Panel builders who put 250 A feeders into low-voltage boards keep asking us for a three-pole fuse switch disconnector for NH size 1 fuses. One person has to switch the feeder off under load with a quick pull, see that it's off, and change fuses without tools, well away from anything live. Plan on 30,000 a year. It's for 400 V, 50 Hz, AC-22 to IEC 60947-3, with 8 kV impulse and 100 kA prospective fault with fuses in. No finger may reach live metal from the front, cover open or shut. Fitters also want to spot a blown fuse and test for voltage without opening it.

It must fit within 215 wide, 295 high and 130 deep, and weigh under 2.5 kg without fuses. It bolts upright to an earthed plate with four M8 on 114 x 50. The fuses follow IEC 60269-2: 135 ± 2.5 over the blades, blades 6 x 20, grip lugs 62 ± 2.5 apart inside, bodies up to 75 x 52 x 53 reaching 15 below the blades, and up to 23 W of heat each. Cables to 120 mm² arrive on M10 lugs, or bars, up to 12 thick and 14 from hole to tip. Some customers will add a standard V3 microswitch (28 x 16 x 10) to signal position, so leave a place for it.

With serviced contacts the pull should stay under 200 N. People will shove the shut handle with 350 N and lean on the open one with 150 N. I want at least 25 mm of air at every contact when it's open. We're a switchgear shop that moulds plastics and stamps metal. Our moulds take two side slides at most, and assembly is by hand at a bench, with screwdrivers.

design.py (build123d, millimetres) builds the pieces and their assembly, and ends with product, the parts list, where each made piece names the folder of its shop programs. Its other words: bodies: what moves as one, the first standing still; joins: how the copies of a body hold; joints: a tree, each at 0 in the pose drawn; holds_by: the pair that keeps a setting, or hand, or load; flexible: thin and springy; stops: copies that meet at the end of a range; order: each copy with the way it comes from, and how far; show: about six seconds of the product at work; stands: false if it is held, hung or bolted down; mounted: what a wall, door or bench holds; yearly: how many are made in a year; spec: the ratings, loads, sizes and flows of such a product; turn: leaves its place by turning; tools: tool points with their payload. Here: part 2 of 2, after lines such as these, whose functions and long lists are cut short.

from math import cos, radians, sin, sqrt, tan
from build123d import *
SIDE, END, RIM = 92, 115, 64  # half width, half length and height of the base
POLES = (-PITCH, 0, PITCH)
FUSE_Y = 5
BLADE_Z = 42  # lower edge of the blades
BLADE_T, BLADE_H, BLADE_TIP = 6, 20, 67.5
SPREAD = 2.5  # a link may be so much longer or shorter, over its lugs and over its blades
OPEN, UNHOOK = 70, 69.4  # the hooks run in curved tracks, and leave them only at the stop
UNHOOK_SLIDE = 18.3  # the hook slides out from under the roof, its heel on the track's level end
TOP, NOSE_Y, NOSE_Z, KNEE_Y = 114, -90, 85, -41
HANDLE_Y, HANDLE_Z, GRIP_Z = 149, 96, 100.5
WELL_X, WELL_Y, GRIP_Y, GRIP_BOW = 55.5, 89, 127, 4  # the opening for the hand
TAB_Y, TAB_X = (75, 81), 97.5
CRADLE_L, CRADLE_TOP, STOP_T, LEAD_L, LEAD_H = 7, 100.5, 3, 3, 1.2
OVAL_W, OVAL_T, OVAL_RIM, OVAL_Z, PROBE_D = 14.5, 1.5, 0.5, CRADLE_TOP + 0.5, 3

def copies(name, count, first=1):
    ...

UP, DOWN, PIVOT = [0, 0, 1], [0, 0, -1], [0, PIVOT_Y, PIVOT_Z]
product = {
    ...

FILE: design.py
    "order": [
        {"put": ["Base-1"]},
        *({"put": copies(name, 6), "from": UP, "travel": 70} for name in ("Terminal bolt", "Washer")),
        *(step for n in range(1, 7) for step in (
            {"group": f"jaw {n}", "steps": [{"put": [f"Contact-{n}"]}, {"put": [f"Jaw spring-{n}"], "from": [0, 1 if n < 4 else -1, 0], "travel": 15}]},
            {"put": [f"@jaw {n}"], "from": UP, "travel": 70})),
        # The terminal nuts are run down by hand, and tightened on site over the cable lugs
        *({"put": copies(name, 6), "from": UP, "travel": 70} for name in ("Contact screw", "Spring washer", "Terminal nut")),
        *({"group": f"chute {n}", "steps": [{"put": [f"Arc chute-{n}"]}, {"put": copies("Arc plate", 4, 4 * n - 3), "from": [0, -1, 0], "travel": 40}]} for n in (1, 2, 3)),
        {"group": "hood", "steps": [{"put": ["Upper shield-1"]}, *({"put": [f"@chute {n}"], "from": UP, "travel": 35} for n in (1, 2, 3))]},
        {"put": ["@hood"], "from": UP, "travel": 80},
        {"put": ["Lower shield-1"], "from": UP, "travel": 80},
        {"group": "lid", "steps": [
            {"put": ["Cover-1"]},
            {"put": copies("Fuse catch", 3), "from": DOWN, "travel": 90},
            {"put": copies("Catch screw", 3), "from": DOWN, "travel": 100},
            *({"put": [name], "from": UP, "travel": 35} for name in ("Window-1", "Label-1")),
            *({"put": [f"Fuse blades-{n}", f"Fuse body-{n}"], "path": [[0, CRADLE_L + SPREAD + 0.5, 0], [0, 0, -90]]} for n in (1, 2, 3))]},
        {"put": ["@lid"], "turn": {"at": PIVOT, "axis": [1, 0, 0], "angle": UNHOOK}, "path": [[0, UNHOOK_SLIDE, 0], [0, 0, 80]]},
    ],
    "show": [{"move": {"open": OPEN}, "seconds": 2}, {"move": {"open": OPEN}, "seconds": 1.5}, {"move": {"open": 0}, "seconds": 2}],
    "stands": False,
    "mounted": ["Base-1"],
    "spec": {
        "size": [2 * TAB_X, END + HANDLE_Y, TOP + OVAL_RIM],
        "volts": 400, "amps": 250, "hz": 50, "ka": 100, "bil_kv": 8, "grams": 3350,
        "ip": 20,  # from the front with the cover shut; the cable openings are open until cables fill them
        "watts_lost": 9,  # without the fuses, which lose 23 W each
        "mates": [*([jaw, "NH1 base", [x, FUSE_Y, BLADE_Z + BLADE_H / 2], [0, 1, 0]] for jaw, x in zip(copies("Contact", 3), POLES)),
                  ["Fuse blades-2", "NH1 fuse"], *([stud, "stud M10"] for stud in copies("Terminal bolt", 6)), ["Base-1", "holes 114"]],  # four on 114 x 50
        "loads": [{"on": "Cover-1", "newtons": 350, "way": DOWN, "at": [0, (GRIP_Y + HANDLE_Y) / 2, TOP]}],  # the rated hand force
        # The links come out with the cover; with its catch pressed, each slides toward the handle out of its cradles
        "swap": {"pull": UP, "grip": "Cover-1", "release": "open", "live": False, "tools": False},
    },
}
